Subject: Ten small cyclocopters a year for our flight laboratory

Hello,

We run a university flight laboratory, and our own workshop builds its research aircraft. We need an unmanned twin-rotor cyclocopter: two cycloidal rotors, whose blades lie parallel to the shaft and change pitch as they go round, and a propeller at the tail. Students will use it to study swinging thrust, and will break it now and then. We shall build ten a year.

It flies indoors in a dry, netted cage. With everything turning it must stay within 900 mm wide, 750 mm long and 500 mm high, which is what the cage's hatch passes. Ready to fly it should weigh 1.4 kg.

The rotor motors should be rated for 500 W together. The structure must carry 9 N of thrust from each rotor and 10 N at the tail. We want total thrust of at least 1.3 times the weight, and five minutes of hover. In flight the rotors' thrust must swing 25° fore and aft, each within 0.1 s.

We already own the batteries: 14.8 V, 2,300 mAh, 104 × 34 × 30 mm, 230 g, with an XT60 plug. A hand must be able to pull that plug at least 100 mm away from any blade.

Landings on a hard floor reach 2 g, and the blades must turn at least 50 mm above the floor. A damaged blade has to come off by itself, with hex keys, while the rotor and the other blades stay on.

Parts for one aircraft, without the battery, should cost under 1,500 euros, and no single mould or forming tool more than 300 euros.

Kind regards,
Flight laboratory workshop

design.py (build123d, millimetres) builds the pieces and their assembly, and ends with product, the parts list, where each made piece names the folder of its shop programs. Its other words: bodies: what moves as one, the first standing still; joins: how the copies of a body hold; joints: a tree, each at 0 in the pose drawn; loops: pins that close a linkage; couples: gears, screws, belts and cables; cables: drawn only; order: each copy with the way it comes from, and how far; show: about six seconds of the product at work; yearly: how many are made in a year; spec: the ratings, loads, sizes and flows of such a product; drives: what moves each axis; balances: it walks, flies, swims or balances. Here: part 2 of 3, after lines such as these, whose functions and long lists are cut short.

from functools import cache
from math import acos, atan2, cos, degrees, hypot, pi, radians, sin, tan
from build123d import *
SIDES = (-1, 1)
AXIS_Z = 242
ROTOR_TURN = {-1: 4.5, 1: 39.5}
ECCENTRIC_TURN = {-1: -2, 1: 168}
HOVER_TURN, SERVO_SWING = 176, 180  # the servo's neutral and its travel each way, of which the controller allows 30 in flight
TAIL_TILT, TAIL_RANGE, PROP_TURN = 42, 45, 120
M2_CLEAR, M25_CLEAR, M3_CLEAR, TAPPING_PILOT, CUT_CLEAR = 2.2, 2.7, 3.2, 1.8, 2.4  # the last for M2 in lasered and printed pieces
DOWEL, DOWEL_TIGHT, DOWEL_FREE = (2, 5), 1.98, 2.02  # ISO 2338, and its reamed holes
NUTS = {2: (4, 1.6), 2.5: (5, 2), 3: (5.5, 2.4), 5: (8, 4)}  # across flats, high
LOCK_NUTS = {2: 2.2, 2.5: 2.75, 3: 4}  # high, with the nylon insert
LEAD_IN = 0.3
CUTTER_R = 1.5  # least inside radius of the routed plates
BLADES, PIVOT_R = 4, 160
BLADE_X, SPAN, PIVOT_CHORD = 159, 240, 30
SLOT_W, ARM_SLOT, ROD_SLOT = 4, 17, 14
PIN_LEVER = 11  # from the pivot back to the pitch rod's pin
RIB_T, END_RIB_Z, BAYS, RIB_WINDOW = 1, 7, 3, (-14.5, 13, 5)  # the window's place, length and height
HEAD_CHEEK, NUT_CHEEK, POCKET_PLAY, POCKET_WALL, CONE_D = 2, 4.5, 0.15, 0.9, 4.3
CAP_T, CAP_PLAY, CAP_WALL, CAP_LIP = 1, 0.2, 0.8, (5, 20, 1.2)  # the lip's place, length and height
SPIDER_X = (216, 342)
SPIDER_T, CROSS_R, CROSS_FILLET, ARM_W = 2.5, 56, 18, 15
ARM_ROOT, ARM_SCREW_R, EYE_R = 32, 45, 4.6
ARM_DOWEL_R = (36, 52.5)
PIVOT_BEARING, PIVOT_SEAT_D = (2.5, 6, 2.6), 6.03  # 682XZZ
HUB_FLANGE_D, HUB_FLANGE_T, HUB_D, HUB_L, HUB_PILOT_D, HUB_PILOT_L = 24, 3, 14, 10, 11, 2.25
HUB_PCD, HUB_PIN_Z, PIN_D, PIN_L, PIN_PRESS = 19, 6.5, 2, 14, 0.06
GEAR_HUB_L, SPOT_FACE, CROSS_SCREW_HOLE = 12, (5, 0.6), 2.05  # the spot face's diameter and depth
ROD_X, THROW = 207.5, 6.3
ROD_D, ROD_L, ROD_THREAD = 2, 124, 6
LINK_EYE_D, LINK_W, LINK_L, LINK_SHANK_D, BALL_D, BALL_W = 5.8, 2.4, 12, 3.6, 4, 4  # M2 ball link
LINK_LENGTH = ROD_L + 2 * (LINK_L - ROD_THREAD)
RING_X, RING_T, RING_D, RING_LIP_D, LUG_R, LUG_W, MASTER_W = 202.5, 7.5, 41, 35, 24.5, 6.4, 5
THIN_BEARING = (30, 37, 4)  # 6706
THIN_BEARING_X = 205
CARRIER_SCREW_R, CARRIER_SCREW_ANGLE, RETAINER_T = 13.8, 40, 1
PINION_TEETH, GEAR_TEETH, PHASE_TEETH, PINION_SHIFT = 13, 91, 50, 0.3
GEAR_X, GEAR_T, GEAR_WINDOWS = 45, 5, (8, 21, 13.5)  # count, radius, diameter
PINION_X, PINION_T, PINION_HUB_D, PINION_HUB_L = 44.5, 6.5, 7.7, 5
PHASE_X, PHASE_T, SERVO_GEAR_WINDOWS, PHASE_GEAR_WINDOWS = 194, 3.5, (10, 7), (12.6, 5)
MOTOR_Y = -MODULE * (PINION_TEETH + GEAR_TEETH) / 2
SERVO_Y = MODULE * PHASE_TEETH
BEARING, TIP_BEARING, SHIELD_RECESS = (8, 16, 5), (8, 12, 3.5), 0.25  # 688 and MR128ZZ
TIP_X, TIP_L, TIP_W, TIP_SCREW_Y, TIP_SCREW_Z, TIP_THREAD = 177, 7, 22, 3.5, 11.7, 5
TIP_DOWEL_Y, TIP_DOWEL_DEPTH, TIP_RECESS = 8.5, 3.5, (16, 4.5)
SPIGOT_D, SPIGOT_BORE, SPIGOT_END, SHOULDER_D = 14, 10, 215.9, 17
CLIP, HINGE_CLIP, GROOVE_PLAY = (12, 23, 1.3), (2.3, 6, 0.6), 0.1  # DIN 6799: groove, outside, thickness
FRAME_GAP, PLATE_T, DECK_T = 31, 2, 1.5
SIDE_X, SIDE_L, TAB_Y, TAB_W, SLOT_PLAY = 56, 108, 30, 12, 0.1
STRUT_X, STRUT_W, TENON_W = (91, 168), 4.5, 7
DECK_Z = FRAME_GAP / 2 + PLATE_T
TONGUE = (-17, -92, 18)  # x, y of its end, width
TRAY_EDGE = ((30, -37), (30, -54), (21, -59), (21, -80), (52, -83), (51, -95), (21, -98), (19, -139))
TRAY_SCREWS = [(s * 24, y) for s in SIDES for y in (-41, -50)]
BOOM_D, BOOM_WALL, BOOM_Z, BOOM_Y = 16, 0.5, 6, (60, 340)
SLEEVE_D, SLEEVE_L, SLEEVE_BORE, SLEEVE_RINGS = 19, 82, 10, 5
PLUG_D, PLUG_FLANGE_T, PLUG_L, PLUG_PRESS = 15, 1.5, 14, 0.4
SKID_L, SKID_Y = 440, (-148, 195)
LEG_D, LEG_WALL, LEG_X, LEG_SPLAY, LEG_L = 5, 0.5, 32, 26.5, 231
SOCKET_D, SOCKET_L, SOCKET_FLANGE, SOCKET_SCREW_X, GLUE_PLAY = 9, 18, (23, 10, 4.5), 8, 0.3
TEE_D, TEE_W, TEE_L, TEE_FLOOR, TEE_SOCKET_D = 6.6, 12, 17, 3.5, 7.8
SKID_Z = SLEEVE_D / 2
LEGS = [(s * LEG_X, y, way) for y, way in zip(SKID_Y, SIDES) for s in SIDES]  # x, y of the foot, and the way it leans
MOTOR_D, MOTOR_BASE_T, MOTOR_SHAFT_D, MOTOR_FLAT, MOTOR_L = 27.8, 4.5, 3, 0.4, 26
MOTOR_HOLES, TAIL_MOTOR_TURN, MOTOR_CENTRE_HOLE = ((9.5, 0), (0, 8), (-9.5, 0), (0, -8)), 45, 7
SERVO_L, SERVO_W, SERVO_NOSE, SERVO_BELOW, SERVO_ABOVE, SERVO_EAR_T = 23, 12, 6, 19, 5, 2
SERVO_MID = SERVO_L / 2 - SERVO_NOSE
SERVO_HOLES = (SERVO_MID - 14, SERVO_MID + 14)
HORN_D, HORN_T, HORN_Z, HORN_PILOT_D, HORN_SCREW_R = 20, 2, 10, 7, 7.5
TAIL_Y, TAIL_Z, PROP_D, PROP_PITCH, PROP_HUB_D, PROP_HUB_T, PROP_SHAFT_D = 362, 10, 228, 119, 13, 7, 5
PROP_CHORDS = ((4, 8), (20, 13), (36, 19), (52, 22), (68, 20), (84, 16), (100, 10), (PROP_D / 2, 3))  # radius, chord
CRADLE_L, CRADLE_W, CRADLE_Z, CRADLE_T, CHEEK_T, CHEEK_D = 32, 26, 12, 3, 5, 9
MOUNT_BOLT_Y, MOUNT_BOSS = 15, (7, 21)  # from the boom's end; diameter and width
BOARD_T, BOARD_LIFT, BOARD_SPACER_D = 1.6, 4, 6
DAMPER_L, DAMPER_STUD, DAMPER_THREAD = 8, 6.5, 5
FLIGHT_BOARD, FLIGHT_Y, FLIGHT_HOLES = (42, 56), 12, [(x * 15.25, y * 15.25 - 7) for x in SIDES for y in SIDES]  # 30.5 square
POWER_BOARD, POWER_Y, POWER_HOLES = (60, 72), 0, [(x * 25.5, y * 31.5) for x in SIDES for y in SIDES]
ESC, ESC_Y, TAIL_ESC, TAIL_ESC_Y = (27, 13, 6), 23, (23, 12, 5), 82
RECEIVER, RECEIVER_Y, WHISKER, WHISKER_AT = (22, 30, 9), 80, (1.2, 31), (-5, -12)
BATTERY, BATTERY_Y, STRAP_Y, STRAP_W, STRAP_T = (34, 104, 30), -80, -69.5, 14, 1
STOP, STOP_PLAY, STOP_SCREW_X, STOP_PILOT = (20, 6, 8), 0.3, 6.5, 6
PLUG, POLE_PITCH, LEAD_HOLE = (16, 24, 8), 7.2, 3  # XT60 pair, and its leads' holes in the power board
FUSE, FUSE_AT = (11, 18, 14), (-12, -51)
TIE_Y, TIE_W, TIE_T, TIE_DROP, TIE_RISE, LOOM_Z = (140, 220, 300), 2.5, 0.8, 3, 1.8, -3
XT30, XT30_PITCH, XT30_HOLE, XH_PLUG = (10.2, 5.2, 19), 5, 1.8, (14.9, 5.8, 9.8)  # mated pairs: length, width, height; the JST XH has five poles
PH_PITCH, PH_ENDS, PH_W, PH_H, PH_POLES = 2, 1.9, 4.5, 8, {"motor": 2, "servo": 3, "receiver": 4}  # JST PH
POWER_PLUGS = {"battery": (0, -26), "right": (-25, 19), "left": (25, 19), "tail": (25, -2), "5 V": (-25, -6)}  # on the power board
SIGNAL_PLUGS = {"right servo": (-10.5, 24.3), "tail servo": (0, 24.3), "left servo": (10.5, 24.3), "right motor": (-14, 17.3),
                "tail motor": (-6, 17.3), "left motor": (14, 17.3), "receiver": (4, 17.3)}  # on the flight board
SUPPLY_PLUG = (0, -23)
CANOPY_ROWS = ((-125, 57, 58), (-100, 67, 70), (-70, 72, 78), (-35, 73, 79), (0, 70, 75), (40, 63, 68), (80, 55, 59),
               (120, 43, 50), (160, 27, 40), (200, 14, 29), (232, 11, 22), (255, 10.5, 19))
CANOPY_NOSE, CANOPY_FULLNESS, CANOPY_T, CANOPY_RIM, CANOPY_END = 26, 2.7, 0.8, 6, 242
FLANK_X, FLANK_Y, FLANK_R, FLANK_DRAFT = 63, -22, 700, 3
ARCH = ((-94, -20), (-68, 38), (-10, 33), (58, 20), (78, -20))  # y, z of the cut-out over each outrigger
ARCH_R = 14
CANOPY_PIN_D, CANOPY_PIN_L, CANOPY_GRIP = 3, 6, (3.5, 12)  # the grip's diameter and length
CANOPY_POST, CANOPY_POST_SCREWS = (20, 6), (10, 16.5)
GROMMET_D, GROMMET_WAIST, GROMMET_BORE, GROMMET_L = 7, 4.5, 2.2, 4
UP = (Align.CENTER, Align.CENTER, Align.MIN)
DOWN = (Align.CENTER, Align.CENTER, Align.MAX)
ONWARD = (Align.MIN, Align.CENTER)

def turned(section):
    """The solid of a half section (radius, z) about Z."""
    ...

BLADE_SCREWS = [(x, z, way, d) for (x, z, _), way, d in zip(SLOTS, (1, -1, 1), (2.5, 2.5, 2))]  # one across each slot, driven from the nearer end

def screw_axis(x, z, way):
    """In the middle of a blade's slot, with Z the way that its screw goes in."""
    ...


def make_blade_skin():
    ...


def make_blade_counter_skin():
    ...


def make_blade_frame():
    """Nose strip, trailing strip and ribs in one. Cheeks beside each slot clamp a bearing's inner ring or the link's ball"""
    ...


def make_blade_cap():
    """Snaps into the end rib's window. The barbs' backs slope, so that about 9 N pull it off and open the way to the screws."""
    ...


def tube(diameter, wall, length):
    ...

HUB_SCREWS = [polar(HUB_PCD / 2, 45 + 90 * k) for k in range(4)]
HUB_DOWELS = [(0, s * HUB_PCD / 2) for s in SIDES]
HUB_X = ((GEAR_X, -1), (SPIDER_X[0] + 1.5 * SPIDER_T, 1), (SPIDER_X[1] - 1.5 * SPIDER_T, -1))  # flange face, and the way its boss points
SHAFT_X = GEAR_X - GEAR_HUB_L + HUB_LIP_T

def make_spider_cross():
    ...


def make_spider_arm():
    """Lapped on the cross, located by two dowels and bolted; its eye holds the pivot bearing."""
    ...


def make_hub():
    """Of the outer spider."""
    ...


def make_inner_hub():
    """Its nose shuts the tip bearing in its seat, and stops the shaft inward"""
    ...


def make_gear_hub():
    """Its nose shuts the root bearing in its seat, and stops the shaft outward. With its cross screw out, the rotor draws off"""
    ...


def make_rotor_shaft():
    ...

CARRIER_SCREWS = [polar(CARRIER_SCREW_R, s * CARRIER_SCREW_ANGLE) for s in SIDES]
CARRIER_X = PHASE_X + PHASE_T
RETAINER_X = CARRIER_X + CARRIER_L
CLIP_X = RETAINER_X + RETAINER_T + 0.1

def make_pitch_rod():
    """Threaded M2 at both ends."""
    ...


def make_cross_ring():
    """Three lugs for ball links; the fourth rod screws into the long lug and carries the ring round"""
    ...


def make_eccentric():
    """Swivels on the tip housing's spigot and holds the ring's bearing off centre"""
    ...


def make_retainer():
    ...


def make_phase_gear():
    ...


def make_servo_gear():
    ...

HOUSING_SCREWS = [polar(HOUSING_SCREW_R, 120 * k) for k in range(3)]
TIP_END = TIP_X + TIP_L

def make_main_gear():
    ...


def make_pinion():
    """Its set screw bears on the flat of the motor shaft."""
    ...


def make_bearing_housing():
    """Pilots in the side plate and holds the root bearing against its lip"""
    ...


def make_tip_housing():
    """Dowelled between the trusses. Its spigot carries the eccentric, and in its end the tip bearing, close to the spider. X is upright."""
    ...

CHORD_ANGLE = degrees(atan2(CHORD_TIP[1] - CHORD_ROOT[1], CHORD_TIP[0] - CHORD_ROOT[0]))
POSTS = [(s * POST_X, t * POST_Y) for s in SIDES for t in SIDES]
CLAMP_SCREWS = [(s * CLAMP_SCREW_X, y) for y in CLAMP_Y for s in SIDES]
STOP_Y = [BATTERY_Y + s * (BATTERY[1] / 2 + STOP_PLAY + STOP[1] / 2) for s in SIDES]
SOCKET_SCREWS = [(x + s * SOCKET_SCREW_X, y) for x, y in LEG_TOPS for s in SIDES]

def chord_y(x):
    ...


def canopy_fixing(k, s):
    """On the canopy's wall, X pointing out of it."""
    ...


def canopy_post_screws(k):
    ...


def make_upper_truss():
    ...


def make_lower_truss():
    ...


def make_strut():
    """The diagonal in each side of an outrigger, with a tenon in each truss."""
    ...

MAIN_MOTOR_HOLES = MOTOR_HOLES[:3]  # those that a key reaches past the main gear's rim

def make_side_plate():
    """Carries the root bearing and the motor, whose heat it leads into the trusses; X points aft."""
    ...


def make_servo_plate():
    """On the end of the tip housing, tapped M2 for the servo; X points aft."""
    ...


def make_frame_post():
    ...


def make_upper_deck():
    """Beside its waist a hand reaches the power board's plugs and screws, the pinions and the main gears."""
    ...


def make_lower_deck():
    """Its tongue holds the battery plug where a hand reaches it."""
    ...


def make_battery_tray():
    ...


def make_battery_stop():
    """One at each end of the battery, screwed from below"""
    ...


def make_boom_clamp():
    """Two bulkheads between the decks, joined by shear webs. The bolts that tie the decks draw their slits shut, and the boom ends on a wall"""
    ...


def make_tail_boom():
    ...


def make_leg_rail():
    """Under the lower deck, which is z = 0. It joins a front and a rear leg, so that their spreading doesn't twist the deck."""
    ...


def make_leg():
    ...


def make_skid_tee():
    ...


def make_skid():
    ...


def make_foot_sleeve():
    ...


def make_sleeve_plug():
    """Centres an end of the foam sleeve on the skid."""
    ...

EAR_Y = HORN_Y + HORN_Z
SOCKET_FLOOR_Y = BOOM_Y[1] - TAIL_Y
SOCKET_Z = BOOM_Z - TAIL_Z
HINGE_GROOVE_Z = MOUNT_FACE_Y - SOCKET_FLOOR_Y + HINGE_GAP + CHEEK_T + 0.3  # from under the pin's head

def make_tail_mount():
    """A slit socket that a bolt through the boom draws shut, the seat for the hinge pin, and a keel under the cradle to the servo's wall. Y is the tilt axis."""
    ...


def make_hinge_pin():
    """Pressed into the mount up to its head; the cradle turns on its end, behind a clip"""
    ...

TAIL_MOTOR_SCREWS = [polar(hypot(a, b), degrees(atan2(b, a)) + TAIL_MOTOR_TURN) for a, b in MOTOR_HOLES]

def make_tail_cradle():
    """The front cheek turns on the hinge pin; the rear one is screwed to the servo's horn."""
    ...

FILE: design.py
# ---------------------------------------------------------------- canopy

def dome_section(y, half_width, height):
    turns = [pi * k / 16 for k in range(17)]
    reach = [(abs(cos(t)) ** CANOPY_FULLNESS + abs(sin(t)) ** CANOPY_FULLNESS) ** (-1 / CANOPY_FULLNESS) for t in turns]
    points = [Vector(half_width * r * cos(t), y, height * r * sin(t)) for r, t in zip(reach, turns)]
    return Face(Wire([Edge.make_spline(points, parameters=turns), Edge.make_line(points[-1], points[0])]))


@cache
def canopy_body(inset):
    """The canopy's outside, or with an inset its inside, down to the forming tool's base at z = 0."""
    rows = []
    for k, (y, w, h) in enumerate(CANOPY_ROWS):
        a, b = CANOPY_ROWS[max(k - 1, 0)], CANOPY_ROWS[min(k + 1, len(CANOPY_ROWS) - 1)]
        rows.append((y, *(size - inset * hypot(1, (b[i] - a[i]) / (b[0] - a[0])) for i, size in ((1, w), (2, h)))))
    y, w, h = rows[0]
    nose = [(y - (CANOPY_NOSE - inset) * (1 - f ** 2.4) ** 0.62, w * f, h * f) for f in (0.09, 0.3, 0.52, 0.72, 0.88)]
    with BuildPart() as body:
        loft([dome_section(*row) for row in nose + rows])
        height = 2 * max(row[2] for row in rows)
        for s in SIDES:
            with Locations(Location((s * (FLANK_X - FLANK_R), FLANK_Y, CANOPY_RIM), (0, 0, 90))):
                lean, radius = tan(radians(FLANK_DRAFT)) * height / 2, FLANK_R - inset
                Cone(radius + lean, radius - lean, height, mode=Mode.INTERSECT)
    return body.part


def arch_outline():
    with BuildSketch() as arch:
        Polygon(*ARCH[::-1], align=None)
        fillet(arch.vertices().filter_by(lambda v: v.Y > 0), ARCH_R)
    return arch.sketch


def make_canopy():
    """Vacuum-formed, open below and at the tail, and cut away over the outriggers. z = 0 is the height of the rotor axis."""
    with BuildPart() as canopy:
        add(canopy_body(0))
        with BuildPart(mode=Mode.PRIVATE) as trim:
            with Locations((0, CANOPY_END, CANOPY_RIM)):
                Box(FLANK_R, FLANK_R, FLANK_R, align=(Align.CENTER, Align.MAX, Align.MIN))
        add(trim.part, mode=Mode.INTERSECT)
        add(canopy_body(CANOPY_T), mode=Mode.SUBTRACT)
        extrude(Plane.YZ * arch_outline(), amount=2 * FLANK_X, both=True, mode=Mode.SUBTRACT)
        with Locations(*(Pos(0, 0, -AXIS_Z) * canopy_fixing(k, s) for k in range(2) for s in SIDES)):
            Cylinder(GROMMET_WAIST / 2, 2 * GROMMET_L, rotation=(0, 90, 0), mode=Mode.SUBTRACT)
    return canopy.part


def make_canopy_post():
    """The end that takes the pin is the origin, and it reaches back along -X"""
    length, side = CANOPY_POST
    with BuildPart() as post:
        Box(length, side, side, align=(Align.MAX, Align.CENTER, Align.CENTER))
        with Locations(*((-d, 0) for d in CANOPY_POST_SCREWS)):
            Hole(TAPPING_PILOT / 2)
        with Locations(Plane.YZ):
            CounterSinkHole(CANOPY_PIN_D / 2 + 0.1, CANOPY_PIN_D / 2 + 0.6, CANOPY_PIN_L + 1, 90)
    return post.part


def make_canopy_pin():
    """Pushed by hand through the grommet into the post; the rubber closes on its neck. z = 0 is the canopy's wall."""
    with BuildPart() as pin:
        Cylinder(GROMMET_BORE / 2, GROMMET_L)
        with Locations((0, 0, GROMMET_L / 2)):
            Cylinder(CANOPY_GRIP[0] / 2, CANOPY_GRIP[1], align=UP)
        with Locations((0, 0, -GROMMET_L / 2)):
            Cylinder(CANOPY_PIN_D / 2, CANOPY_PIN_L, align=DOWN)
        ends = pin.edges().filter_by(GeomType.CIRCLE).sort_by(Axis.Z)
        chamfer([ends[0], ends[-1]], 2 * LEAD_IN)
    return pin.part


# ---------------------------------------------------------------- boards

def board(size, holes, lead_holes=()):
    with BuildPart() as plate:
        with BuildSketch():
            RectangleRounded(*size, 3)
            with Locations(*holes):
                Circle(M3_CLEAR / 2, mode=Mode.SUBTRACT)
            for x, y, d in lead_holes:
                with Locations((x, y)):
                    Circle(d / 2, mode=Mode.SUBTRACT)
        extrude(amount=BOARD_T)
    return plate.part


def make_flight_board():
    return board(FLIGHT_BOARD, FLIGHT_HOLES)


def make_power_board():
    (lead_x, lead_y), sockets = POWER_PLUGS["battery"], [POWER_PLUGS[name] for name in ("right", "left", "tail")]
    return board(POWER_BOARD, POWER_HOLES, [*((lead_x + s * POLE_PITCH / 2, lead_y, LEAD_HOLE) for s in SIDES),
                                            *((x, y + s * XT30_PITCH / 2, XT30_HOLE) for x, y in sockets for s in SIDES)])


# ---------------------------------------------------------------- bought parts

def make_stator():
    """Base and wound stator of an outrunner, its face on z = 0."""
    with BuildPart() as stator:
        Cylinder(MOTOR_D / 2, MOTOR_BASE_T, align=UP)
        chamfer(stator.edges().sort_by(Axis.Z)[0], 1)
        Cylinder(4, MOTOR_L - 7, align=UP)
        with Locations((0, 0, MOTOR_BASE_T + 2)):
            Cylinder(11, MOTOR_L - 13.5, align=UP)
        Hole(MOTOR_SHAFT_D / 2 + 0.03)
        with Locations(*MOTOR_HOLES):
            Cylinder(1.5, MOTOR_BASE_T, align=UP, mode=Mode.SUBTRACT)
    return stator.part


def motor_bell(length):
    r, foot = MOTOR_D / 2, MOTOR_BASE_T + 0.6
    with BuildPart() as bell:
        add(turned([(11.4, foot), (r, foot), (r, length - 4), (r - 3.4, length), (0, length), (0, 0), (MOTOR_SHAFT_D / 2, 0),
                    (MOTOR_SHAFT_D / 2, length - 6.9), (3.5, length - 6.9), (3.5, length - 2), (9.5, length - 2), (11.4, length - 4.5)]))
        with Locations((0, 0, length)):
            with PolarLocations(7, 5):
                Hole(2.6, 3)
    return bell.part


def make_main_bell():
    """Its shaft stands out through the base, with a flat."""
    reach = SIDE_X + PLATE_T - PINION_X + PINION_HUB_L
    with BuildPart() as bell:
        add(motor_bell(MOTOR_L))
        Cylinder(MOTOR_SHAFT_D / 2, reach, align=DOWN)
        with Locations((MOTOR_SHAFT_D / 2, 0, -reach)):
            Box(2 * MOTOR_FLAT, MOTOR_SHAFT_D, PINION_HUB_L, align=UP, mode=Mode.SUBTRACT)
    return bell.part


def make_tail_bell():
    with BuildPart() as bell:
        add(motor_bell(MOTOR_L))
        with Locations((0, 0, MOTOR_L)):
            Cylinder(PROP_SHAFT_D / 2, PROP_HUB_T + 5.5, align=UP)
    return bell.part


def make_propeller():
    sections = []
    for radius, chord in PROP_CHORDS:
        twist, half = min(degrees(atan2(PROP_PITCH, 2 * pi * radius)), 28), 0.4 + 1.3 * (1 - 2 * radius / PROP_D) ** 2
        place = Plane.YZ.offset(radius).location * Pos(0, PROP_HUB_T / 2) * Rot(0, 0, twist)
        sides = [Edge.make_spline([Vector(-s * chord / 2, 0), Vector(0, s * half), Vector(s * chord / 2, 0)]) for s in SIDES]
        sections.append(place * Face(Wire(sides)))
    with BuildPart() as blade:
        loft(sections)
    with BuildPart() as propeller:
        Cylinder(PROP_HUB_D / 2, PROP_HUB_T, align=UP)
        with PolarLocations(0, 2):
            add(blade.part)
        Hole(PROP_SHAFT_D / 2 + 0.05)
    return propeller.part


def make_servo_case():
    """z = 0 is the upper face of its ears, and Z its output axis."""
    with BuildPart() as case:
        with BuildSketch(Plane.XY.offset(-SERVO_BELOW)):
            with Locations((SERVO_MID, 0)):
                RectangleRounded(SERVO_L, SERVO_W, CUTTER_R)
        extrude(amount=SERVO_BELOW + SERVO_ABOVE)
        with BuildSketch():
            with Locations((SERVO_MID, 0)):
                RectangleRounded(SERVO_L + 9.4, SERVO_W - 1, 1)
            with Locations(*((x, 0) for x in SERVO_HOLES)):
                Circle(CUT_CLEAR / 2, mode=Mode.SUBTRACT)
        extrude(amount=-SERVO_EAR_T)
        Cylinder(5.5, HORN_Z - HORN_T - 0.1, align=UP)
        Cylinder(2.43, HORN_Z, align=UP, mode=Mode.SUBTRACT)
    return case.part


def make_servo_horn():
    """The output shaft with its round horn."""
    with BuildPart() as horn:
        with Locations((0, 0, HORN_Z)):
            Cylinder(HORN_D / 2, HORN_T, align=DOWN)
            with GridLocations(2 * HORN_SCREW_R, 0, 2, 1):
                Hole(1)
            Cylinder(2.4, HORN_Z - 0.1, align=DOWN)
            Cylinder(HORN_PILOT_D / 2, 2, align=UP)
    return horn.part


def make_link_socket():
    """Nylon socket of a ball link: the ball at the origin, the rod along +X."""
    with BuildPart() as socket:
        Cylinder(LINK_EYE_D / 2, LINK_W)
        Box(LINK_L / 2, LINK_W, LINK_W - 0.4, align=(Align.MIN, Align.CENTER, Align.CENTER))
        with Locations(Plane.YZ.offset(LINK_L)):
            Cylinder(LINK_SHANK_D / 2, ROD_THREAD + 1.5, align=DOWN)
            Hole(ROD_D / 2, ROD_THREAD + 0.8)
        Sphere(BALL_D / 2 + 0.03, mode=Mode.SUBTRACT)
    return socket.part


def make_link_ball():
    with BuildPart() as ball:
        Sphere(BALL_D / 2)
        Box(BALL_D, BALL_D, LINK_W, mode=Mode.INTERSECT)
        Cylinder(1.55, BALL_W)
        Hole(1.03)
    return ball.part


def bearing_ring(size, outer, recess=0):
    """The outer ring is drawn with its shields, which lie recess under its faces."""
    bore, outside, width = size
    split_at = bore + (outside - bore) / 3
    with BuildPart() as ring:
        Cylinder((outside if outer else split_at - 0.06) / 2, width, align=UP)
        Hole((split_at + 0.06 if outer else bore) / 2)
        if outer and recess:
            with Locations((0, 0, 0), (0, 0, width)):
                Cylinder((3 * outside + bore) / 8, 2 * recess, mode=Mode.SUBTRACT)
    return ring.part


def plug_pair(length, width, height):
    """A board socket with its plug in it; the bevelled corners key it."""
    with BuildPart() as pair:
        Box(length, width, height, align=UP)
        chamfer(pair.edges().filter_by(Axis.Z).group_by(Axis.X)[0], width / 5)
        with BuildSketch(Plane.XY.offset(0.7 * height)):
            Rectangle(length, width)
            Rectangle(length - 0.8, width - 0.8, mode=Mode.SUBTRACT)
        extrude(amount=0.3 * height, mode=Mode.SUBTRACT)
    return pair.part


def soft_box(size, radius):
    with BuildPart() as box:
        Box(*size, align=UP)
        fillet(box.edges(), radius)
    return box.part


def make_receiver():
    """One of its two aerials is a quarter-wave whisker, upright under the canopy."""
    with BuildPart() as receiver:
        add(soft_box(RECEIVER, 1))
        with Locations((*WHISKER_AT, RECEIVER[2])):
            Cylinder(WHISKER[0] / 2, WHISKER[1], align=UP)
    return receiver.part


def make_battery_strap():
    """Round the battery and the tray's waist; z = 0 is the top of the tray."""
    w, h = 2 * TRAY_EDGE[2][0], BATTERY[2]
    inside = [(-w / 2, -DECK_T), (w / 2, -DECK_T), (w / 2, 0), (BATTERY[0] / 2, h), (-BATTERY[0] / 2, h), (-w / 2, 0)]
    with BuildPart() as strap:
        with BuildSketch(Plane.XZ):
            Polygon(*inside, align=None)
            offset(amount=STRAP_T)
            Polygon(*inside, align=None, mode=Mode.SUBTRACT)
        extrude(amount=STRAP_W / 2, both=True)
    return strap.part


def make_cable_tie():
    """Round the boom, the leads under it and the aerial's coaxial lead on top."""
    with BuildPart() as tie:
        with BuildSketch(Plane.XZ):
            with Locations((0, (TIE_RISE - TIE_DROP) / 2)):
                SlotCenterToCenter(TIE_DROP + TIE_RISE, BOOM_D + 2 * TIE_T, rotation=90)
                SlotCenterToCenter(TIE_DROP + TIE_RISE, BOOM_D, rotation=90, mode=Mode.SUBTRACT)
            with Locations((0, -TIE_DROP - BOOM_D / 2)):
                Rectangle(4, 3.5, align=(Align.CENTER, Align.MAX))
        extrude(amount=TIE_W / 2, both=True)
    return tie.part


def make_grommet():
    a, b, z, wall = GROMMET_D / 2, GROMMET_WAIST / 2, GROMMET_L / 2, CANOPY_T / 2 + 0.2
    return turned([(GROMMET_BORE / 2, -z), (a, -z), (a, -wall), (b, -wall), (b, wall), (a, wall), (a, z), (GROMMET_BORE / 2, z)])


def make_board_spacer():
    return tube(BOARD_SPACER_D, (BOARD_SPACER_D - M3_CLEAR) / 2, BOARD_LIFT)


def make_board_damper():
    """Rubber between a stud and a tapped cap."""
    with BuildPart() as damper:
        Cylinder(BOARD_SPACER_D / 2, DAMPER_L, align=UP)
        Cylinder(1.5, DAMPER_STUD, align=DOWN)
        with Locations((0, 0, DAMPER_L)):
            Hole(1.5, DAMPER_THREAD)
    return damper.part


def e_clip(groove, outside, thickness):
    """DIN 6799, open toward +X."""
    with BuildPart() as clip:
        with BuildSketch():
            Circle(outside / 2)
            Circle(groove / 2, mode=Mode.SUBTRACT)
            Rectangle(outside, 0.85 * groove, align=ONWARD, mode=Mode.SUBTRACT)
        extrude(amount=thickness)
    return clip.part


def make_spring_pin():
    """ISO 8752."""
    with BuildPart() as pin:
        add(dowel(PIN_D + PIN_PRESS, PIN_L))
        Hole(0.3 * PIN_D)
        Box(PIN_D, 0.2, PIN_L, align=(Align.MIN, Align.CENTER, Align.MIN), mode=Mode.SUBTRACT)
    return pin.part


HEADS = {"cap": {2: (3.8, 2, 1.5), 2.5: (4.5, 2.5, 2), 3: (5.5, 3, 2.5)}, "button": {3: (5.7, 1.65, 2)}, "pan": {2.2: (4.2, 1.8, 1.5)}}  # across, high, key


@cache
def screw(d, length, head="cap"):
    across, high, key = HEADS[head][d]
    with BuildPart() as part:
        Cylinder(across / 2, high, align=UP)
        fillet(part.edges().sort_by(Axis.Z)[-1], high * (0.1 if head == "cap" else 0.7))
        Cylinder(d / 2, length, align=DOWN)
        chamfer(part.edges().sort_by(Axis.Z)[0], 0.12 * d)
        with BuildSketch(Plane.XY.offset(high)):
            RegularPolygon(key / 2, 6, major_radius=False)
        extrude(amount=-0.55 * high, mode=Mode.SUBTRACT)
    return part.part


def set_screw(d, length):
    with BuildPart() as part:
        Cylinder(d / 2, length, align=DOWN)
        chamfer(part.edges().sort_by(Axis.Z)[0], 0.12 * d)
        with BuildSketch():
            RegularPolygon(d / 4, 6, major_radius=False)
        extrude(amount=-1.2, mode=Mode.SUBTRACT)
    return part.part


@cache
def nut(d, locking=False):
    flats, high = NUTS[d]
    with BuildPart() as part:
        with BuildSketch():
            RegularPolygon(flats / 2, 6, major_radius=False)
        extrude(amount=high)
        if locking:
            Cylinder(0.47 * flats, LOCK_NUTS[d], align=UP)
        Hole(d / 2)
    return part.part


def make_prop_nut():
    """DIN 1587 M5."""
    with BuildPart() as part:
        with Locations((0, 0, 6.25)):
            Sphere(3.75)
        Cylinder(3.75, 6.25, align=UP)
        add(nut(PROP_SHAFT_D))
        Cylinder(PROP_SHAFT_D / 2, 7.5, align=UP, mode=Mode.SUBTRACT)
    return part.part


def dowel(d, length):
    with BuildPart() as pin:
        Cylinder(d / 2, length, align=UP)
        chamfer(pin.edges().filter_by(GeomType.CIRCLE), d / 10)
    return pin.part


# ---------------------------------------------------------------- places

FLIP = Rot(180, 0, 0)
ALONG_X = Rot(0, 90, 0)
AXIS = Vector(0, 0, AXIS_Z)
DECK_TOP = DECK_Z + DECK_T


def radial(turn, length=1):
    return Vector(0, -sin(radians(turn)), cos(radians(turn))) * length


def turn_of(way):
    return degrees(atan2(-way.Y, way.Z))


def across(s, x, turn=0, centre=AXIS, way=1):
    """On side s, x from the middle: Z points outward (inward if way is -1), X along turn."""
    return Plane(centre + Vector(s * x, 0, 0), x_dir=radial(turn), z_dir=(s * way, 0, 0)).location


def upright(s, x, thickness):
    """For a flat plate that stands from x outward, X aft and Y up."""
    return Plane.YZ.offset(x if s > 0 else -x - thickness).location * Pos(0, AXIS_Z)


def level(x, y, z):
    return Pos(x, y, AXIS_Z + z)


def meshing(turn, teeth, mate_teeth, line):
    """The turn of a gear that meshes, in the direction line, with one whose first tooth stands at turn."""
    return (line + 180 + ((line - turn) * teeth - 180) / mate_teeth) % (360 / mate_teeth)


def linkage(s):
    """Ring centre, and for each blade its pivot, its pin, and the point of the ring that its rod swings about."""
    centre = AXIS + radial(ECCENTRIC_TURN[s], THROW)
    blades = []
    for k in range(BLADES):
        pivot = AXIS + radial(ROTOR_TURN[s] + 90 * k, PIVOT_R)
        lug = centre + radial(turn_of(blades[0][1] - centre) + 90 * k, LUG_R) if k else centre
        rod, gap = LINK_LENGTH + (0 if k else LUG_R), (lug - pivot).length
        corner = degrees(acos((PIN_LEVER ** 2 + gap ** 2 - rod ** 2) / (2 * PIN_LEVER * gap)))
        blades.append((pivot, pivot + radial(turn_of(lug - pivot) + corner, PIN_LEVER), lug))
    return centre, blades


RING_CENTRE = {s: linkage(s)[0] for s in SIDES}
LINKS = [(s, k, *blade) for s in SIDES for k, blade in enumerate(linkage(s)[1])]  # side, number, pivot, pin, lug
RING_TURN = {s: turn_of(pin - lug) for s, k, _, pin, lug in LINKS if k == 0}
MOTOR_CENTRE, SERVO_CENTRE = AXIS + Vector(0, MOTOR_Y, 0), AXIS + Vector(0, SERVO_Y, 0)
PINION_TURN = {s: meshing(ROTOR_TURN[s], GEAR_TEETH, PINION_TEETH, 90) for s in SIDES}
HORN_TURN = {s: meshing(ECCENTRIC_TURN[s], PHASE_TEETH, PHASE_TEETH, 270) for s in SIDES}
SPIDERS = [(s, x, way) for s in SIDES for x, way in zip(SPIDER_X, (-1, 1))]  # side, arm plane, the way from the cross to the arms
TAIL = level(0, TAIL_Y, TAIL_Z)
CRADLE = TAIL * Rot(0, TAIL_TILT, 0)
TAIL_MOTOR = CRADLE * Pos(0, 0, CRADLE_Z + CRADLE_T)
TAIL_SERVO = Pos(0, EAR_Y, 0) * Rot(90, 0, 0)
PROPELLER = TAIL_MOTOR * Pos(0, 0, MOTOR_L) * Rot(0, 0, PROP_TURN)
POWER_FEET = [level(x, y + POWER_Y, -DECK_Z) for x, y in POWER_HOLES]
FLIGHT_FEET = [level(x, y + FLIGHT_Y, DECK_TOP) for x, y in FLIGHT_HOLES]
POWER_Z, FLIGHT_Z = BOARD_LIFT + BOARD_T - DECK_Z, DECK_TOP + DAMPER_L + BOARD_T  # the boards' tops


if __name__ == "__main__":
    blades = [across(s, BLADE_X, turn_of(pin - pivot), pivot) for s, _, pivot, pin, _ in LINKS]
    arms = [across(s, x, ROTOR_TURN[s] + 90 * k, way=way) for s, x, way in SPIDERS for k in range(BLADES)]
    hubs = [across(s, x, ROTOR_TURN[s], way=way) for s in SIDES for x, way in HUB_X]
    rod_tips = [across(s, ROD_X, turn_of(lug - pin), pin) for s, _, _, pin, lug in LINKS]
    rod_roots = [across(s, ROD_X, turn_of(pin - lug), lug) for s, k, _, pin, lug in LINKS if k]
    eccentrics = [across(s, 0, ECCENTRIC_TURN[s]) for s in SIDES]
    rings = [across(s, 0, RING_TURN[s], RING_CENTRE[s]) for s in SIDES]
    motors = [across(s, SIDE_X + PLATE_T, 90 - 90 * s, MOTOR_CENTRE) for s in SIDES]
    pinions = [across(s, 0, PINION_TURN[s], MOTOR_CENTRE) for s in SIDES]
    servos = [across(s, TIP_END, 180, SERVO_CENTRE) for s in SIDES]
    horns = [across(s, TIP_END, HORN_TURN[s], SERVO_CENTRE) for s in SIDES] + [CRADLE * TAIL_SERVO]
    root_bearings, tip_bearings = ([across(s, x) for s in SIDES] for x in (SIDE_X, SPIGOT_END - TIP_BEARING[2]))
    pivots = [place * Pos(PIVOT_R, 0, -PIVOT_BEARING[2] / 2) for place in arms]
    spider_hubs = [place for k, place in enumerate(hubs) if k % 3]
    pivot_axes, link_axes = ([place * screw_axis(x, z, way) for place in blades for x, z, way, _ in some] for some in (BLADE_SCREWS[:2], BLADE_SCREWS[2:]))
    under_head, under_nut = Pos(0, 0, -SLOT_W / 2 - HEAD_CHEEK) * FLIP, Pos(0, 0, SLOT_W / 2 + RIB_T)
    hinge_pin, mount_bolt = TAIL * Pos(0, SOCKET_FLOOR_Y, 0) * Rot(-90, 0, 0), TAIL * Pos(0, SOCKET_FLOOR_Y - MOUNT_BOLT_Y, SOCKET_Z) * ALONG_X
    stops = [level(0, y, z) for y, z in zip(STOP_Y, (DECK_TOP + DECK_T, DECK_TOP))]
    signal_plugs = {kind: [level(x, FLIGHT_Y + y, FLIGHT_Z) for name, (x, y) in SIGNAL_PLUGS.items() if kind in name] for kind in PH_POLES}
    supply_plugs = [level(*POWER_PLUGS["5 V"], POWER_Z) * Rot(0, 0, 90), level(SUPPLY_PLUG[0], FLIGHT_Y + SUPPLY_PLUG[1], FLIGHT_Z)]
    outriggers = [level(0, 0, 0) * Rot(0, 0, 90 - 90 * s) for s in SIDES]
    feet = [Location((x, y, SKID_Z), (way * LEG_SPLAY, 0, 0)) for x, y, way in LEGS]
    sleeves = [Location((s * (SKID_L / 2 - PLUG_FLANGE_T), y, SKID_Z), (0, -s * 90, 0)) for y in SKID_Y for s in SIDES]
    fixings = [canopy_fixing(k, s) for k in range(2) for s in SIDES]
    strut_x = sum(STRUT_X) / 2

    skin, counter_skin, frame, cap = make_blade_skin(), make_blade_counter_skin(), make_blade_frame(), make_blade_cap()
    cross, arm, shaft, spring_pin, pin = make_spider_cross(), make_spider_arm(), make_rotor_shaft(), make_spring_pin(), dowel(*DOWEL)
    hub, inner_hub, gear_hub = make_hub(), make_inner_hub(), make_gear_hub()
    rod, socket, ball, ring = make_pitch_rod(), make_link_socket(), make_link_ball(), make_cross_ring()
    eccentric, retainer, clip, phase_gear, servo_gear = make_eccentric(), make_retainer(), e_clip(*CLIP), make_phase_gear(), make_servo_gear()
    inner, outer, thin_inner, thin_outer = (bearing_ring(size, k) for size in (BEARING, THIN_BEARING) for k in (False, True))
    tip_inner, tip_outer, pivot_inner, pivot_outer = (bearing_ring(size, k, SHIELD_RECESS) for size in (TIP_BEARING, PIVOT_BEARING) for k in (False, True))
    gear, pinion, housing, pinion_screw = make_main_gear(), make_pinion(), make_bearing_housing(), set_screw(2, 3)
    stator, bell, case, horn = make_stator(), make_main_bell(), make_servo_case(), make_servo_horn()
    tip_housing, servo_plate, side_plate, post, strut = make_tip_housing(), make_servo_plate(), make_side_plate(), make_frame_post(), make_strut()
    upper_truss, lower_truss, tie, stop = make_upper_truss(), make_lower_truss(), make_cable_tie(), make_battery_stop()
    rail, leg, tee, skid, sleeve, plug = make_leg_rail(), make_leg(), make_skid_tee(), make_skid(), make_foot_sleeve(), make_sleeve_plug()
    canopy_post, canopy_pin, grommet = make_canopy_post(), make_canopy_pin(), make_grommet()
    board_spacer, damper, esc, xt30, xh = make_board_spacer(), make_board_damper(), soft_box(ESC, 1.5), plug_pair(*XT30), plug_pair(*XH_PLUG)
    ph = {kind: plug_pair(PH_PITCH * poles + PH_ENDS, PH_W, PH_H) for kind, poles in PH_POLES.items()}

    assembly = Compound(children=[
        level(0, 0, -DECK_TOP) * make_lower_deck(),  # Lower deck-1
        level(0, 0, DECK_Z) * make_upper_deck(),  # Upper deck-1
        level(0, 0, DECK_TOP) * make_battery_tray(),  # Battery tray-1
        *[level(x, y, DECK_Z) * FLIP * screw(2, 6) for x, y in TRAY_SCREWS],  # Tray screw
        *[level(x, y, DECK_TOP + DECK_T) * nut(2) for x, y in TRAY_SCREWS],  # Tray nut
        *[place * stop for place in stops],  # Battery stop
        *[place * Pos(s * STOP_SCREW_X, 0, -DECK_T) * FLIP * screw(2.2, 6.5, "pan") for place in stops for s in SIDES],  # Stop screw
        *[level(x, y, -FRAME_GAP / 2) * post for x, y in POSTS],  # Frame post
        *[level(x, y, 0) * up * Pos(0, 0, DECK_TOP) * screw(2.5, 8) for up in (FLIP, Pos()) for x, y in POSTS],  # Post screw
        *[upright(s, SIDE_X, PLATE_T) * side_plate for s in SIDES],  # Side plate
        *[place * Pos(0, 0, -DECK_Z) * lower_truss for place in outriggers],  # Lower truss
        *[place * Pos(0, 0, FRAME_GAP / 2) * upper_truss for place in outriggers],  # Upper truss

        *[place * Pos(strut_x, t * chord_y(strut_x)) * Rot(0, 0, t * CHORD_ANGLE) * Rot(90, 0, 0) * Pos(0, 0, -PLATE_T / 2) * strut for place in outriggers for t in SIDES],  # Strut
        *[across(s, TIP_X) * tip_housing for s in SIDES],  # Tip housing
        *[level(s * (TIP_X + TIP_L / 2), t * TIP_DOWEL_Y, 0) * up * Pos(0, 0, DECK_Z - DOWEL[1]) * pin for s in SIDES for up in (FLIP, Pos()) for t in SIDES],  # Tip dowel
        *[level(s * (TIP_X + TIP_L / 2), t * TIP_SCREW_Y, 0) * up * Pos(0, 0, DECK_Z) * screw(2, 6) for up in (FLIP, Pos()) for s in SIDES for t in SIDES],  # Truss screw
        *[across(s, SIDE_X, 270) * housing for s in SIDES],  # Bearing housing
        *[across(s, SIDE_X, 270, way=-1) * Pos(p) * screw(2, 6) for s in SIDES for p in HOUSING_SCREWS],  # Housing screw
        *[place * outer for place in root_bearings],  # Shaft bearing outer
        *[place * inner for place in root_bearings],  # Shaft bearing inner
        *[place * tip_outer for place in tip_bearings],  # Tip bearing outer
        *[place * tip_inner for place in tip_bearings],  # Tip bearing inner
        *[place * stator for place in motors],  # Main motor stator
        *[place * Pos(0, 0, SIDE_X + PLATE_T) * bell for place in pinions],  # Main motor bell
        *[place * Pos(*p, -PLATE_T) * FLIP * screw(3, 6, "button") for place in motors for p in MAIN_MOTOR_HOLES],  # Motor screw
        *[place * Pos(0, 0, PINION_X) * pinion for place in pinions],  # Pinion
        *[place * Pos(MOTOR_SHAFT_D / 2 - MOTOR_FLAT + 3, 0, PINION_X - PINION_HUB_L / 2) * ALONG_X * pinion_screw for place in pinions],  # Pinion screw
        *[across(s, GEAR_X, ROTOR_TURN[s]) * gear for s in SIDES],  # Main gear
        *[place * Pos(*p, -GEAR_T) * FLIP * screw(2, 8) for place in hubs[::3] for p in HUB_SCREWS],  # Gear screw
        *[across(s, SHAFT_X, ROTOR_TURN[s]) * shaft for s in SIDES],  # Rotor shaft
        *[place * gear_hub for place in hubs[::3]],  # Gear hub
        *[place * Pos(HUB_D / 2 - SPOT_FACE[1], 0, HUB_PIN_Z) * ALONG_X * screw(2, 14) for place in hubs[::3]],  # Gear hub screw
        *[place * inner_hub for place in hubs[1::3]],  # Inner hub
        *[place * hub for place in hubs[2::3]],  # Hub
        *[place * Pos(-PIN_L / 2, 0, HUB_PIN_Z) * ALONG_X * spring_pin for place in spider_hubs],  # Hub pin
        *[place * Pos(*p, -SPIDER_T) * pin for place in spider_hubs for p in HUB_DOWELS],  # Hub dowel
        *[place * Pos(0, 0, -1.5 * SPIDER_T) * cross for place in arms[::BLADES]],  # Spider cross
        *[place * Pos(*p, -SPIDER_T / 2) * screw(2, 6) for place in arms[::BLADES] for p in HUB_SCREWS],  # Hub screw
        *[place * Pos(0, 0, -SPIDER_T / 2) * arm for place in arms],  # Spider arm
        *[place * Pos(ARM_SCREW_R, 0, SPIDER_T / 2) * screw(2, 8) for place in arms],  # Arm screw
        *[place * Pos(ARM_SCREW_R, 0, -1.5 * SPIDER_T) * FLIP * nut(2) for place in arms],  # Arm nut
        *[place * Pos(r, 0, -1.5 * SPIDER_T) * pin for place in arms for r in ARM_DOWEL_R],  # Arm dowel
        *[place * pivot_outer for place in pivots],  # Pivot bearing outer
        *[place * pivot_inner for place in pivots],  # Pivot bearing inner
        *[place * frame for place in blades],  # Blade frame
        *[place * Pos(0, 0, CAP_T) * skin for place in blades],  # Blade skin
        *[place * Pos(0, 0, CAP_T) * counter_skin for place in blades],  # Blade counter skin
        *[place * end * cap for place in blades for end in (Pos(), Pos(0, 0, SPAN) * FLIP)],  # Blade cap
        *[place * under_head * screw(2.5, 10) for place in pivot_axes],  # Pivot screw
        *[place * under_nut * nut(2.5, True) for place in pivot_axes],  # Pivot nut
        *[place * under_head * screw(2, 10) for place in link_axes],  # Blade link screw
        *[place * under_nut * nut(2, True) for place in link_axes],  # Blade link nut
        *[place * Pos(LINK_L - ROD_THREAD, 0) * ALONG_X * rod for place in rod_tips],  # Pitch rod
        *[place * socket for place in rod_tips + rod_roots],  # Link socket
        *[place * ball for place in rod_tips + rod_roots],  # Link ball
        *[place * Pos(0, 0, BALL_W / 2) * screw(2, 8) for place in rod_roots],  # Link screw
        *[place * Pos(0, 0, RING_X) * ring for place in rings],  # Cross ring
        *[place * Pos(0, 0, THIN_BEARING_X) * thin_outer for place in rings],  # Ring bearing outer
        *[place * Pos(0, 0, THIN_BEARING_X) * thin_inner for place in rings],  # Ring bearing inner
        *[place * Pos(0, 0, CARRIER_X) * eccentric for place in eccentrics],  # Eccentric
        *[place * Pos(0, 0, RETAINER_X) * retainer for place in eccentrics],  # Retainer
        *[place * Pos(0, 0, PHASE_X) * phase_gear for place in eccentrics],  # Phase gear
        *[place * Pos(*p, RETAINER_X + RETAINER_T) * screw(2, 16) for place in eccentrics for p in CARRIER_SCREWS],  # Eccentric screw
        *[place * Pos(0, 0, CLIP_X + GROOVE_PLAY / 2) * clip for place in eccentrics],  # Eccentric clip
        *[upright(s, TIP_END, PLATE_T) * servo_plate for s in SIDES],  # Servo plate
        *[across(s, TIP_END + PLATE_T) * Pos(t * TIP_SCREW_Z, 0) * screw(2, 6) for s in SIDES for t in SIDES],  # Servo plate screw
        *[place * case for place in servos + [TAIL * TAIL_SERVO]],  # Servo case
        *[place * horn for place in horns],  # Servo horn
        *[place * Pos(x, 0, -SERVO_EAR_T) * FLIP * screw(2, 4) for place in servos for x in SERVO_HOLES],  # Servo screw
        *[place * Pos(0, 0, HORN_Z) * servo_gear for place in horns[:2]],  # Servo gear
        *[place * Pos(t * HORN_SCREW_R, 0, HORN_Z + PHASE_T) * screw(2, 6) for place in horns for t in SIDES],  # Horn screw
        level(0, 0, 0) * make_boom_clamp(),  # Boom clamp-1
        *[level(x, y, DECK_TOP) * screw(3, 45) for x, y in CLAMP_SCREWS],  # Clamp screw
        *[level(x, y, -DECK_TOP) * FLIP * nut(3, True) for x, y in CLAMP_SCREWS],  # Clamp nut
        level(0, BOOM_Y[0], BOOM_Z) * Rot(-90, 0, 0) * make_tail_boom(),  # Tail boom-1
        TAIL * make_tail_mount(),  # Tail mount-1
        mount_bolt * FLIP * Pos(0, 0, MOUNT_BOSS[1] / 2) * screw(2, 25),  # Mount screw-1
        mount_bolt * Pos(0, 0, MOUNT_BOSS[1] / 2) * nut(2, True),  # Mount nut-1
        hinge_pin * make_hinge_pin(),  # Hinge pin-1
        hinge_pin * Pos(0, 0, HINGE_GROOVE_Z + GROOVE_PLAY / 2) * e_clip(*HINGE_CLIP),  # Hinge clip-1
        *[TAIL * TAIL_SERVO * Pos(x, 0, -SERVO_EAR_T) * FLIP * screw(2.2, 6.5, "pan") for x in SERVO_HOLES],  # Tail servo screw
        CRADLE * make_tail_cradle(),  # Tail cradle-1
        TAIL_MOTOR * Rot(0, 0, TAIL_MOTOR_TURN) * stator,  # Tail motor stator-1
        TAIL_MOTOR * make_tail_bell(),  # Tail motor bell-1
        *[TAIL_MOTOR * Pos(*p, -CRADLE_T) * FLIP * screw(3, 6, "button") for p in TAIL_MOTOR_SCREWS],  # Tail motor screw
        PROPELLER * make_propeller(),  # Propeller-1
        PROPELLER * Pos(0, 0, PROP_HUB_T) * make_prop_nut(),  # Propeller nut-1
        *[level(s * LEG_X, 0, -DECK_TOP) * rail for s in SIDES],  # Leg rail
        *[level(x, y, -DECK_TOP - SOCKET_FLANGE[2]) * FLIP * screw(2, 8) for x, y in SOCKET_SCREWS],  # Rail screw
        *[level(x, y, -DECK_Z) * nut(2) for x, y in SOCKET_SCREWS],  # Rail nut
        *[place * Pos(0, 0, TEE_FLOOR) * leg for place in feet],  # Leg
        *[place * tee for place in feet],  # Skid tee
        *[Pos(-SKID_L / 2, y, SKID_Z) * ALONG_X * skid for y in SKID_Y],  # Skid
        *[place * sleeve for place in sleeves],  # Foot sleeve
        *[place * end * plug for place in sleeves for end in (Pos(), Pos(0, 0, SLEEVE_L) * FLIP)],  # Sleeve plug
        level(0, POWER_Y, POWER_Z - BOARD_T) * make_power_board(),  # Power board-1
        *[place * board_spacer for place in POWER_FEET],  # Board spacer
        *[place * Pos(0, 0, BOARD_LIFT + BOARD_T) * screw(3, 12, "button") for place in POWER_FEET],  # Board screw
        level(0, FLIGHT_Y, FLIGHT_Z - BOARD_T) * make_flight_board(),  # Flight board-1
        *[place * damper for place in FLIGHT_FEET],  # Board damper
        *[place * Pos(0, 0, DAMPER_L + BOARD_T) * screw(3, 6, "button") for place in FLIGHT_FEET],  # Damper screw
        *[place * Pos(0, 0, -DECK_T) * FLIP * nut(3, True) for place in FLIGHT_FEET + POWER_FEET],  # Board nut
        *[level(*POWER_PLUGS[name], POWER_Z) * Rot(0, 0, 90) * xt30 for name in ("right", "left", "tail")],  # Controller plug
        *[place * xh for place in supply_plugs],  # Supply plug
        *[place * ph["servo"] for place in signal_plugs["servo"]],  # Servo plug
        *[place * ph["motor"] for place in signal_plugs["motor"]],  # Throttle plug
        *[place * ph["receiver"] for place in signal_plugs["receiver"]],  # Receiver plug
        *[across(s, SIDE_X + PLATE_T, 0, AXIS + Vector(0, ESC_Y, 0)) * esc for s in SIDES],  # Main controller
        level(0, TAIL_ESC_Y, -DECK_Z) * Rot(0, 0, 90) * soft_box(TAIL_ESC, 1.5),  # Tail controller-1
        level(0, RECEIVER_Y, DECK_TOP) * make_receiver(),  # Receiver-1
        level(0, BATTERY_Y, DECK_TOP + DECK_T) * soft_box(BATTERY, 2),  # Battery-1
        level(0, STRAP_Y, DECK_TOP + DECK_T) * make_battery_strap(),  # Battery strap-1
        level(TONGUE[0], TONGUE[1] + PLUG[1] / 2, -DECK_Z) * soft_box(PLUG, 1),  # Battery plug-1
        level(*FUSE_AT, -DECK_Z) * soft_box(FUSE, 1),  # Fuse-1
        *[level(0, y, BOOM_Z) * tie for y in TIE_Y],  # Cable tie
        level(0, 0, 0) * make_canopy(),  # Canopy-1
        *[place * Pos(-GROMMET_L / 2, 0) * canopy_post for place in fixings],  # Canopy post
        *[level(x, y, DECK_TOP + DECK_T * (1 - k)) * screw(2.2, 6.5, "pan") for k in range(2) for x, y in canopy_post_screws(k)],  # Canopy post screw
        *[place * ALONG_X * grommet for place in fixings],  # Grommet
        *[place * ALONG_X * canopy_pin for place in fixings],  # Canopy pin
    ])


# ---------------------------------------------------------------- the product

def made(name, material, finish, **more):
    return {name: {"folder": name.lower().replace(" ", "_"), "material": material, "finish": finish, **more}}


def bought(what, *names, **more):
    return {name: {"bought": what, **more} for name in names}


def thread(d, start, end, male=False):
    return {"male": male, "d": d, "pitch": {2: 0.4, 2.5: 0.45, 3: 0.5, 5: 0.8}[d], "from": list(start), "to": list(end)}


def copies(name, count=1, lot=0):
    """The lot-th count copies of a piece."""
    return [f"{name}-{lot * count + k + 1}" for k in range(count)]


def put(names, way=(0, 0, 1), travel=40, **more):
    return {"put": [names] if isinstance(names, str) else names, "from": list(way), "travel": travel, **more}


def group(name, first, *steps):
    return {"group": name, "steps": [{"put": first}, *steps]}


def way_of(place, local):
    """A direction of a placed piece, in the product."""
    return tuple((place * Pos(local)).position - place.position)


LAMINATE, LIGHT_ALLOY, BLACK, DARK_SHEET = "phenolic laminate", "aluminium 6061-T6", "black anodised", "#1c1d20 plastic"
STRONG_ALLOY, NYLON, STEEL, BLADE_PAINT = "aluminium 7075-T6", "black plastic", "blackened steel", "#d6cfc4 paint"
MOTOR_THREADS = [thread(3, (*p, 0), (*p, MOTOR_BASE_T)) for p in MOTOR_HOLES]
MAIN_MOTOR = "brushless outrunner motor 2212 900 kV 14.8 V 250 W"
TAIL_MOTOR_NAME = "brushless outrunner motor 2212 900 kV 14.8 V 250 W, with M5 propeller shaft"
SERVO = "digital micro position servo 360 deg 5 V 0.4 N m, with round aluminium horn"

PIECES = {}
for entry in (
    *(made(name, LAMINATE, DARK_SHEET) for name in ("Lower deck", "Upper deck", "Battery tray", "Spider cross", "Spider arm")),
    *(made(name, STRONG_ALLOY, BLACK) for name in ("Side plate", "Lower truss", "Upper truss", "Strut", "Servo plate", "Tail boom", "Leg")),
    *(made(name, "alloy steel 42CrMo4", STEEL) for name in ("Rotor shaft", "Skid")),
    *(made(name, LIGHT_ALLOY, BLACK) for name in ("Frame post", "Tip housing", "Bearing housing", "Hub", "Inner hub", "Gear hub", "Cross ring", "Retainer", "Phase gear")),
    *(made(name, "acetal (POM)", NYLON) for name in ("Main gear", "Servo gear", "Eccentric")),
    *(made(name, "PA12", NYLON) for name in ("Boom clamp", "Tail mount", "Tail cradle", "Leg rail", "Skid tee", "Battery stop", "Canopy post")),
    *(made(name, "FR4", NYLON) for name in ("Flight board", "Power board")),
    *(made(name, "plywood", BLADE_PAINT) for name in ("Blade skin", "Blade counter skin")),
    made("Blade frame", "PA12", BLADE_PAINT),
    made("Blade cap", "PA12", "#b99a70 plastic"),
    made("Pitch rod", "stainless steel 304", STEEL, threads=[thread(2, (0, 0, z), (0, 0, z + ROD_THREAD + 1), True) for z in (0, ROD_L - ROD_THREAD - 1)]),
    made("Hinge pin", "stainless steel 303", "stainless steel"),
    made("Pinion", "brass C360", "brass"),
    made("Foot sleeve", "foam", "#262626 rubber"),
    made("Sleeve plug", "PA12", "#c8323c plastic"),
    made("Canopy", "ABS", "#0c0c0e paint"),
    made("Canopy pin", "PA12", "#d8d4c8 plastic"),
    bought("ISO4762 M2x4", "Servo screw", finish=STEEL),
    bought("ISO4762 M2x6", "Tray screw", "Truss screw", "Hub screw", "Servo plate screw", "Housing screw", "Horn screw", finish=STEEL),
    bought("ISO4762 M2x8", "Gear screw", "Link screw", "Rail screw", finish=STEEL),
    bought("ISO4762 M2x8", "Arm screw"),
    bought("ISO4762 M2x10", "Blade link screw", finish=STEEL),
    bought("ISO4762 M2x14", "Gear hub screw", finish=STEEL),
    bought("ISO4762 M2x16", "Eccentric screw", finish=STEEL),
    bought("ISO4762 M2x25", "Mount screw", finish=STEEL),
    bought("ISO4762 M2.5x8", "Post screw", finish=STEEL),
    bought("ISO4762 M2.5x10", "Pivot screw", finish=STEEL),
    bought("ISO4762 M3x45", "Clamp screw", finish=STEEL),
    bought("ISO7380 M3x6", "Motor screw", "Tail motor screw", "Damper screw", finish=STEEL),
    bought("ISO7380 M3x12", "Board screw"),
    bought("TAPPING 2.2x6.5", "Tail servo screw", "Stop screw", "Canopy post screw"),
    bought("ISO4026 M2x3", "Pinion screw"),
    bought("ISO4032 M2", "Tray nut", "Arm nut", "Rail nut"),
    bought("ISO10511 M2", "Blade link nut", "Mount nut"),
    bought("ISO10511 M2.5", "Pivot nut"),
    bought("ISO10511 M3", "Board nut", "Clamp nut"),
    bought("DIN1587 M5", "Propeller nut", finish=STEEL),
    bought("ISO2338 2x5", "Arm dowel", "Hub dowel", "Tip dowel", finish=STEEL),
    bought("slotted spring pin ISO 8752 2 x 14", "Hub pin", material="spring steel", finish=STEEL, grams=0.22),
    bought("DIN6799 12", "Eccentric clip", finish=STEEL),
    bought("DIN6799 2.3", "Hinge clip", finish=STEEL),
    bought("BEARING 688", "Shaft bearing outer", "Shaft bearing inner"),
    bought("shielded ball bearing MR128ZZ 8 x 12 x 3.5", "Tip bearing outer", "Tip bearing inner", material="steel", finish="steel", grams=0.5),
    *(bought("shielded ball bearing 682XZZ 2.5 x 6 x 2.6", f"Pivot bearing {ring_name}", material="steel", finish=STEEL, grams=grams)
      for ring_name, grams in (("outer", 0.25), ("inner", 0.1))),
    bought("thin-section ball bearing 6706 30 x 37 x 4", "Ring bearing outer", "Ring bearing inner", material="steel", finish="steel", grams=4),
    bought("ball link M2", "Link socket", material="PA6", finish=NYLON, grams=0.2, threads=[thread(2, (LINK_L, 0, 0), (LINK_L - ROD_THREAD - 0.8, 0, 0))]),
    bought("ball link M2", "Link ball", material="brass", finish="brass", grams=0.2),
    bought(MAIN_MOTOR, "Main motor stator", finish="aluminium", grams=30, threads=MOTOR_THREADS),
    bought(MAIN_MOTOR, "Main motor bell", finish="aluminium", grams=24),
    bought(TAIL_MOTOR_NAME, "Tail motor stator", finish=BLACK, grams=30, threads=MOTOR_THREADS),
    bought(TAIL_MOTOR_NAME, "Tail motor bell", finish=BLACK, grams=24,
           threads=[thread(5, (0, 0, MOTOR_L + PROP_HUB_T + 5.5), (0, 0, MOTOR_L + PROP_HUB_T - 2), True)]),
    bought("multirotor propeller 9 x 4.7", "Propeller", material="PA6-GF30", finish=NYLON, grams=8),
    bought(SERVO, "Servo case", finish=NYLON, grams=17),
    bought(SERVO, "Servo horn", finish=BLACK, grams=3, threads=[thread(2, (s * HORN_SCREW_R, 0, HORN_Z), (s * HORN_SCREW_R, 0, HORN_Z - HORN_T)) for s in SIDES]),
    bought("brushless speed controller 4S 30 A", "Main controller", finish="#2a62b8 plastic", grams=9),
    bought("brushless speed controller 4S 20 A", "Tail controller", finish=NYLON, grams=7),
    bought("radio receiver 2.4 GHz 5 V with failsafe, a whisker and a coaxial aerial", "Receiver", finish=NYLON, grams=7),
    # A flight pack has no protection board: the fuses, the controllers' low-voltage cut-off and a balancing charger guard it
    bought("lithium-polymer battery 4S 14.8 V 2300 mAh 45 C", "Battery", finish="#30343c plastic", grams=230),
    bought("hook-and-loop strap 14 x 200", "Battery strap", material="fabric", finish="black fabric", grams=3),
    bought("cable tie 2.5 x 100", "Cable tie", material="PA6", finish=NYLON, grams=0.1, flexible=True),
    bought("XT60 connector pair 60 A", "Battery plug", finish="#2a2226 plastic", grams=7),
    bought("XT30 connector pair 30 A, board socket and plug", "Controller plug", finish="#f0c419 plastic", grams=2),
    bought("JST XH connector pair 5-pin, board socket and plug", "Supply plug", finish="white plastic", grams=0.8),
    *(bought(f"JST PH connector pair {PH_POLES[kind]}-pin, board socket and plug", name, finish="white plastic", grams=0.1 * PH_POLES[kind])
      for kind, name in (("motor", "Throttle plug"), ("servo", "Servo plug"), ("receiver", "Receiver plug"))),
    bought("cartridge fuse 50 A 58 V in an in-line holder", "Fuse", finish=NYLON, grams=8),
    bought("nylon spacer 6 x 3.2 x 4", "Board spacer", material="PA6", finish="white plastic", grams=0.1),
    bought("anti-vibration mount 6 x 8, M3 stud and socket", "Board damper", finish="black rubber", grams=0.9,
           threads=[thread(3, (0, 0, 0), (0, 0, -DAMPER_STUD), True), thread(3, (0, 0, DAMPER_L), (0, 0, DAMPER_L - DAMPER_THREAD))]),
    bought("rubber grommet 7 x 4.5 x 4", "Grommet", material="rubber", finish="black rubber", grams=0.1),
):
    PIECES.update(entry)

NAME = {-1: "right", 1: "left"}
X, DOWNWARD = (1, 0, 0), (0, 0, -1)
BODIES, JOINS, JOINTS, LOOPS, COUPLES, DRIVES = {"frame": ["Lower deck-1"]}, [], [], [], [], []


def hinge(name, on, at, axis=X, **more):
    return {"name": name, "type": "hinge", "on": on, "moves": name, "at": list(at), "axis": list(axis), **more}


def on_axis(s, x, centre=AXIS):
    return tuple(centre + Vector(s * x, 0, 0))


def root_link(n):
    """Number of the ball link at the ring, for blade n counted from 0."""
    return 2 * BLADES + n - n // BLADES


def spider_hub_name(n):
    return f"{('Inner hub', 'Hub')[n % 2]}-{n // 2 + 1}"


def rod_parts(n):
    return [f"Pitch rod-{n + 1}", f"Link socket-{n + 1}"] + [f"Link socket-{root_link(n)}"] * bool(n % BLADES)


for i, s in enumerate(SIDES):
    side, one = NAME[s], i + 1
    counts = {"Rotor shaft": 1, "Gear hub": 1, "Gear hub screw": 1, "Inner hub": 1, "Hub": 1, "Hub pin": 2, "Hub dowel": 4, "Main gear": 1, "Gear screw": 4,
              "Shaft bearing inner": 1, "Tip bearing inner": 1, "Spider cross": 2, "Hub screw": 8, "Spider arm": 8, "Arm screw": 8, "Arm nut": 8,
              "Arm dowel": 16, "Pivot bearing outer": 8}
    BODIES[f"{side} rotor"] = [c for name, count in counts.items() for c in copies(name, count, i)]
    BODIES[f"{side} motor"] = [f"{name}-{one}" for name in ("Main motor bell", "Pinion", "Pinion screw")]
    BODIES[f"{side} eccentric"] = [f"{name}-{one}" for name in ("Eccentric", "Retainer", "Phase gear", "Ring bearing inner")] + copies("Eccentric screw", 2, i)
    BODIES[f"{side} servo"] = [f"Servo horn-{one}", f"Servo gear-{one}", *copies("Horn screw", 2, i)]
    BODIES[f"{side} ring"] = [f"Cross ring-{one}", f"Ring bearing outer-{one}", *rod_parts(BLADES * i), *copies("Link screw", 3, i),
                              *(f"Link ball-{root_link(BLADES * i + k)}" for k in range(1, BLADES))]
    JOINTS += [hinge(f"{side} rotor", "frame", on_axis(s, SPIGOT_END - TIP_BEARING[2] / 2)), hinge(f"{side} motor", "frame", on_axis(s, SIDE_X, MOTOR_CENTRE)),
               hinge(f"{side} eccentric", "frame", on_axis(s, CARRIER_X), range=[HOVER_TURN + t * SERVO_SWING - ECCENTRIC_TURN[s] for t in SIDES]),
               hinge(f"{side} servo", "frame", on_axis(s, TIP_END, SERVO_CENTRE)),
               hinge(f"{side} ring", f"{side} eccentric", on_axis(s, ROD_X, RING_CENTRE[s]))]
    COUPLES += [{"follows": f"{side} motor", "drive": f"{side} rotor", "ratio": -GEAR_TEETH / PINION_TEETH, "between": [f"Pinion-{one}", f"Main gear-{one}"]},
                {"follows": f"{side} servo", "drive": f"{side} eccentric", "ratio": -1, "between": [f"Servo gear-{one}", f"Phase gear-{one}"]}]
    # 900 rpm/V is 0.0106 N m/A: 14 A and 17 A through 7:1 at 90%; 1,470 rpm takes 11.4 V, and 2.4 V more in 0.17 ohm
    DRIVES += [{"joint": f"{side} rotor", "by": [f"Main motor stator-{one}", f"Main motor bell-{one}"], "rated": 0.89, "peak": 1.1, "speed": 8820},
               {"joint": f"{side} eccentric", "by": [f"Servo case-{one}", f"Servo horn-{one}"], "rated": 0.15, "peak": 0.38, "speed": 500}]
    JOINS += [[f"Ring bearing outer-{one}", f"Cross ring-{one}", "press"], [f"Ring bearing inner-{one}", f"Eccentric-{one}", "press"],
              [f"Shaft bearing outer-{one}", f"Bearing housing-{one}", "press"], [f"Tip bearing outer-{one}", f"Tip housing-{one}", "press"],
              [f"Eccentric clip-{one}", f"Tip housing-{one}", "snap"], *([name, f"Tip housing-{one}", "press"] for name in copies("Tip dowel", 4, i))]
    JOINS.append([f"Pitch rod-{BLADES * i + 1}", f"Cross ring-{one}", "glue"])  # thread locker
    JOINS += [[part, f"{truss_name} truss-{one}", "glue"] for part in (f"Side plate-{one}", *copies("Strut", 2, i)) for truss_name in ("Lower", "Upper")]
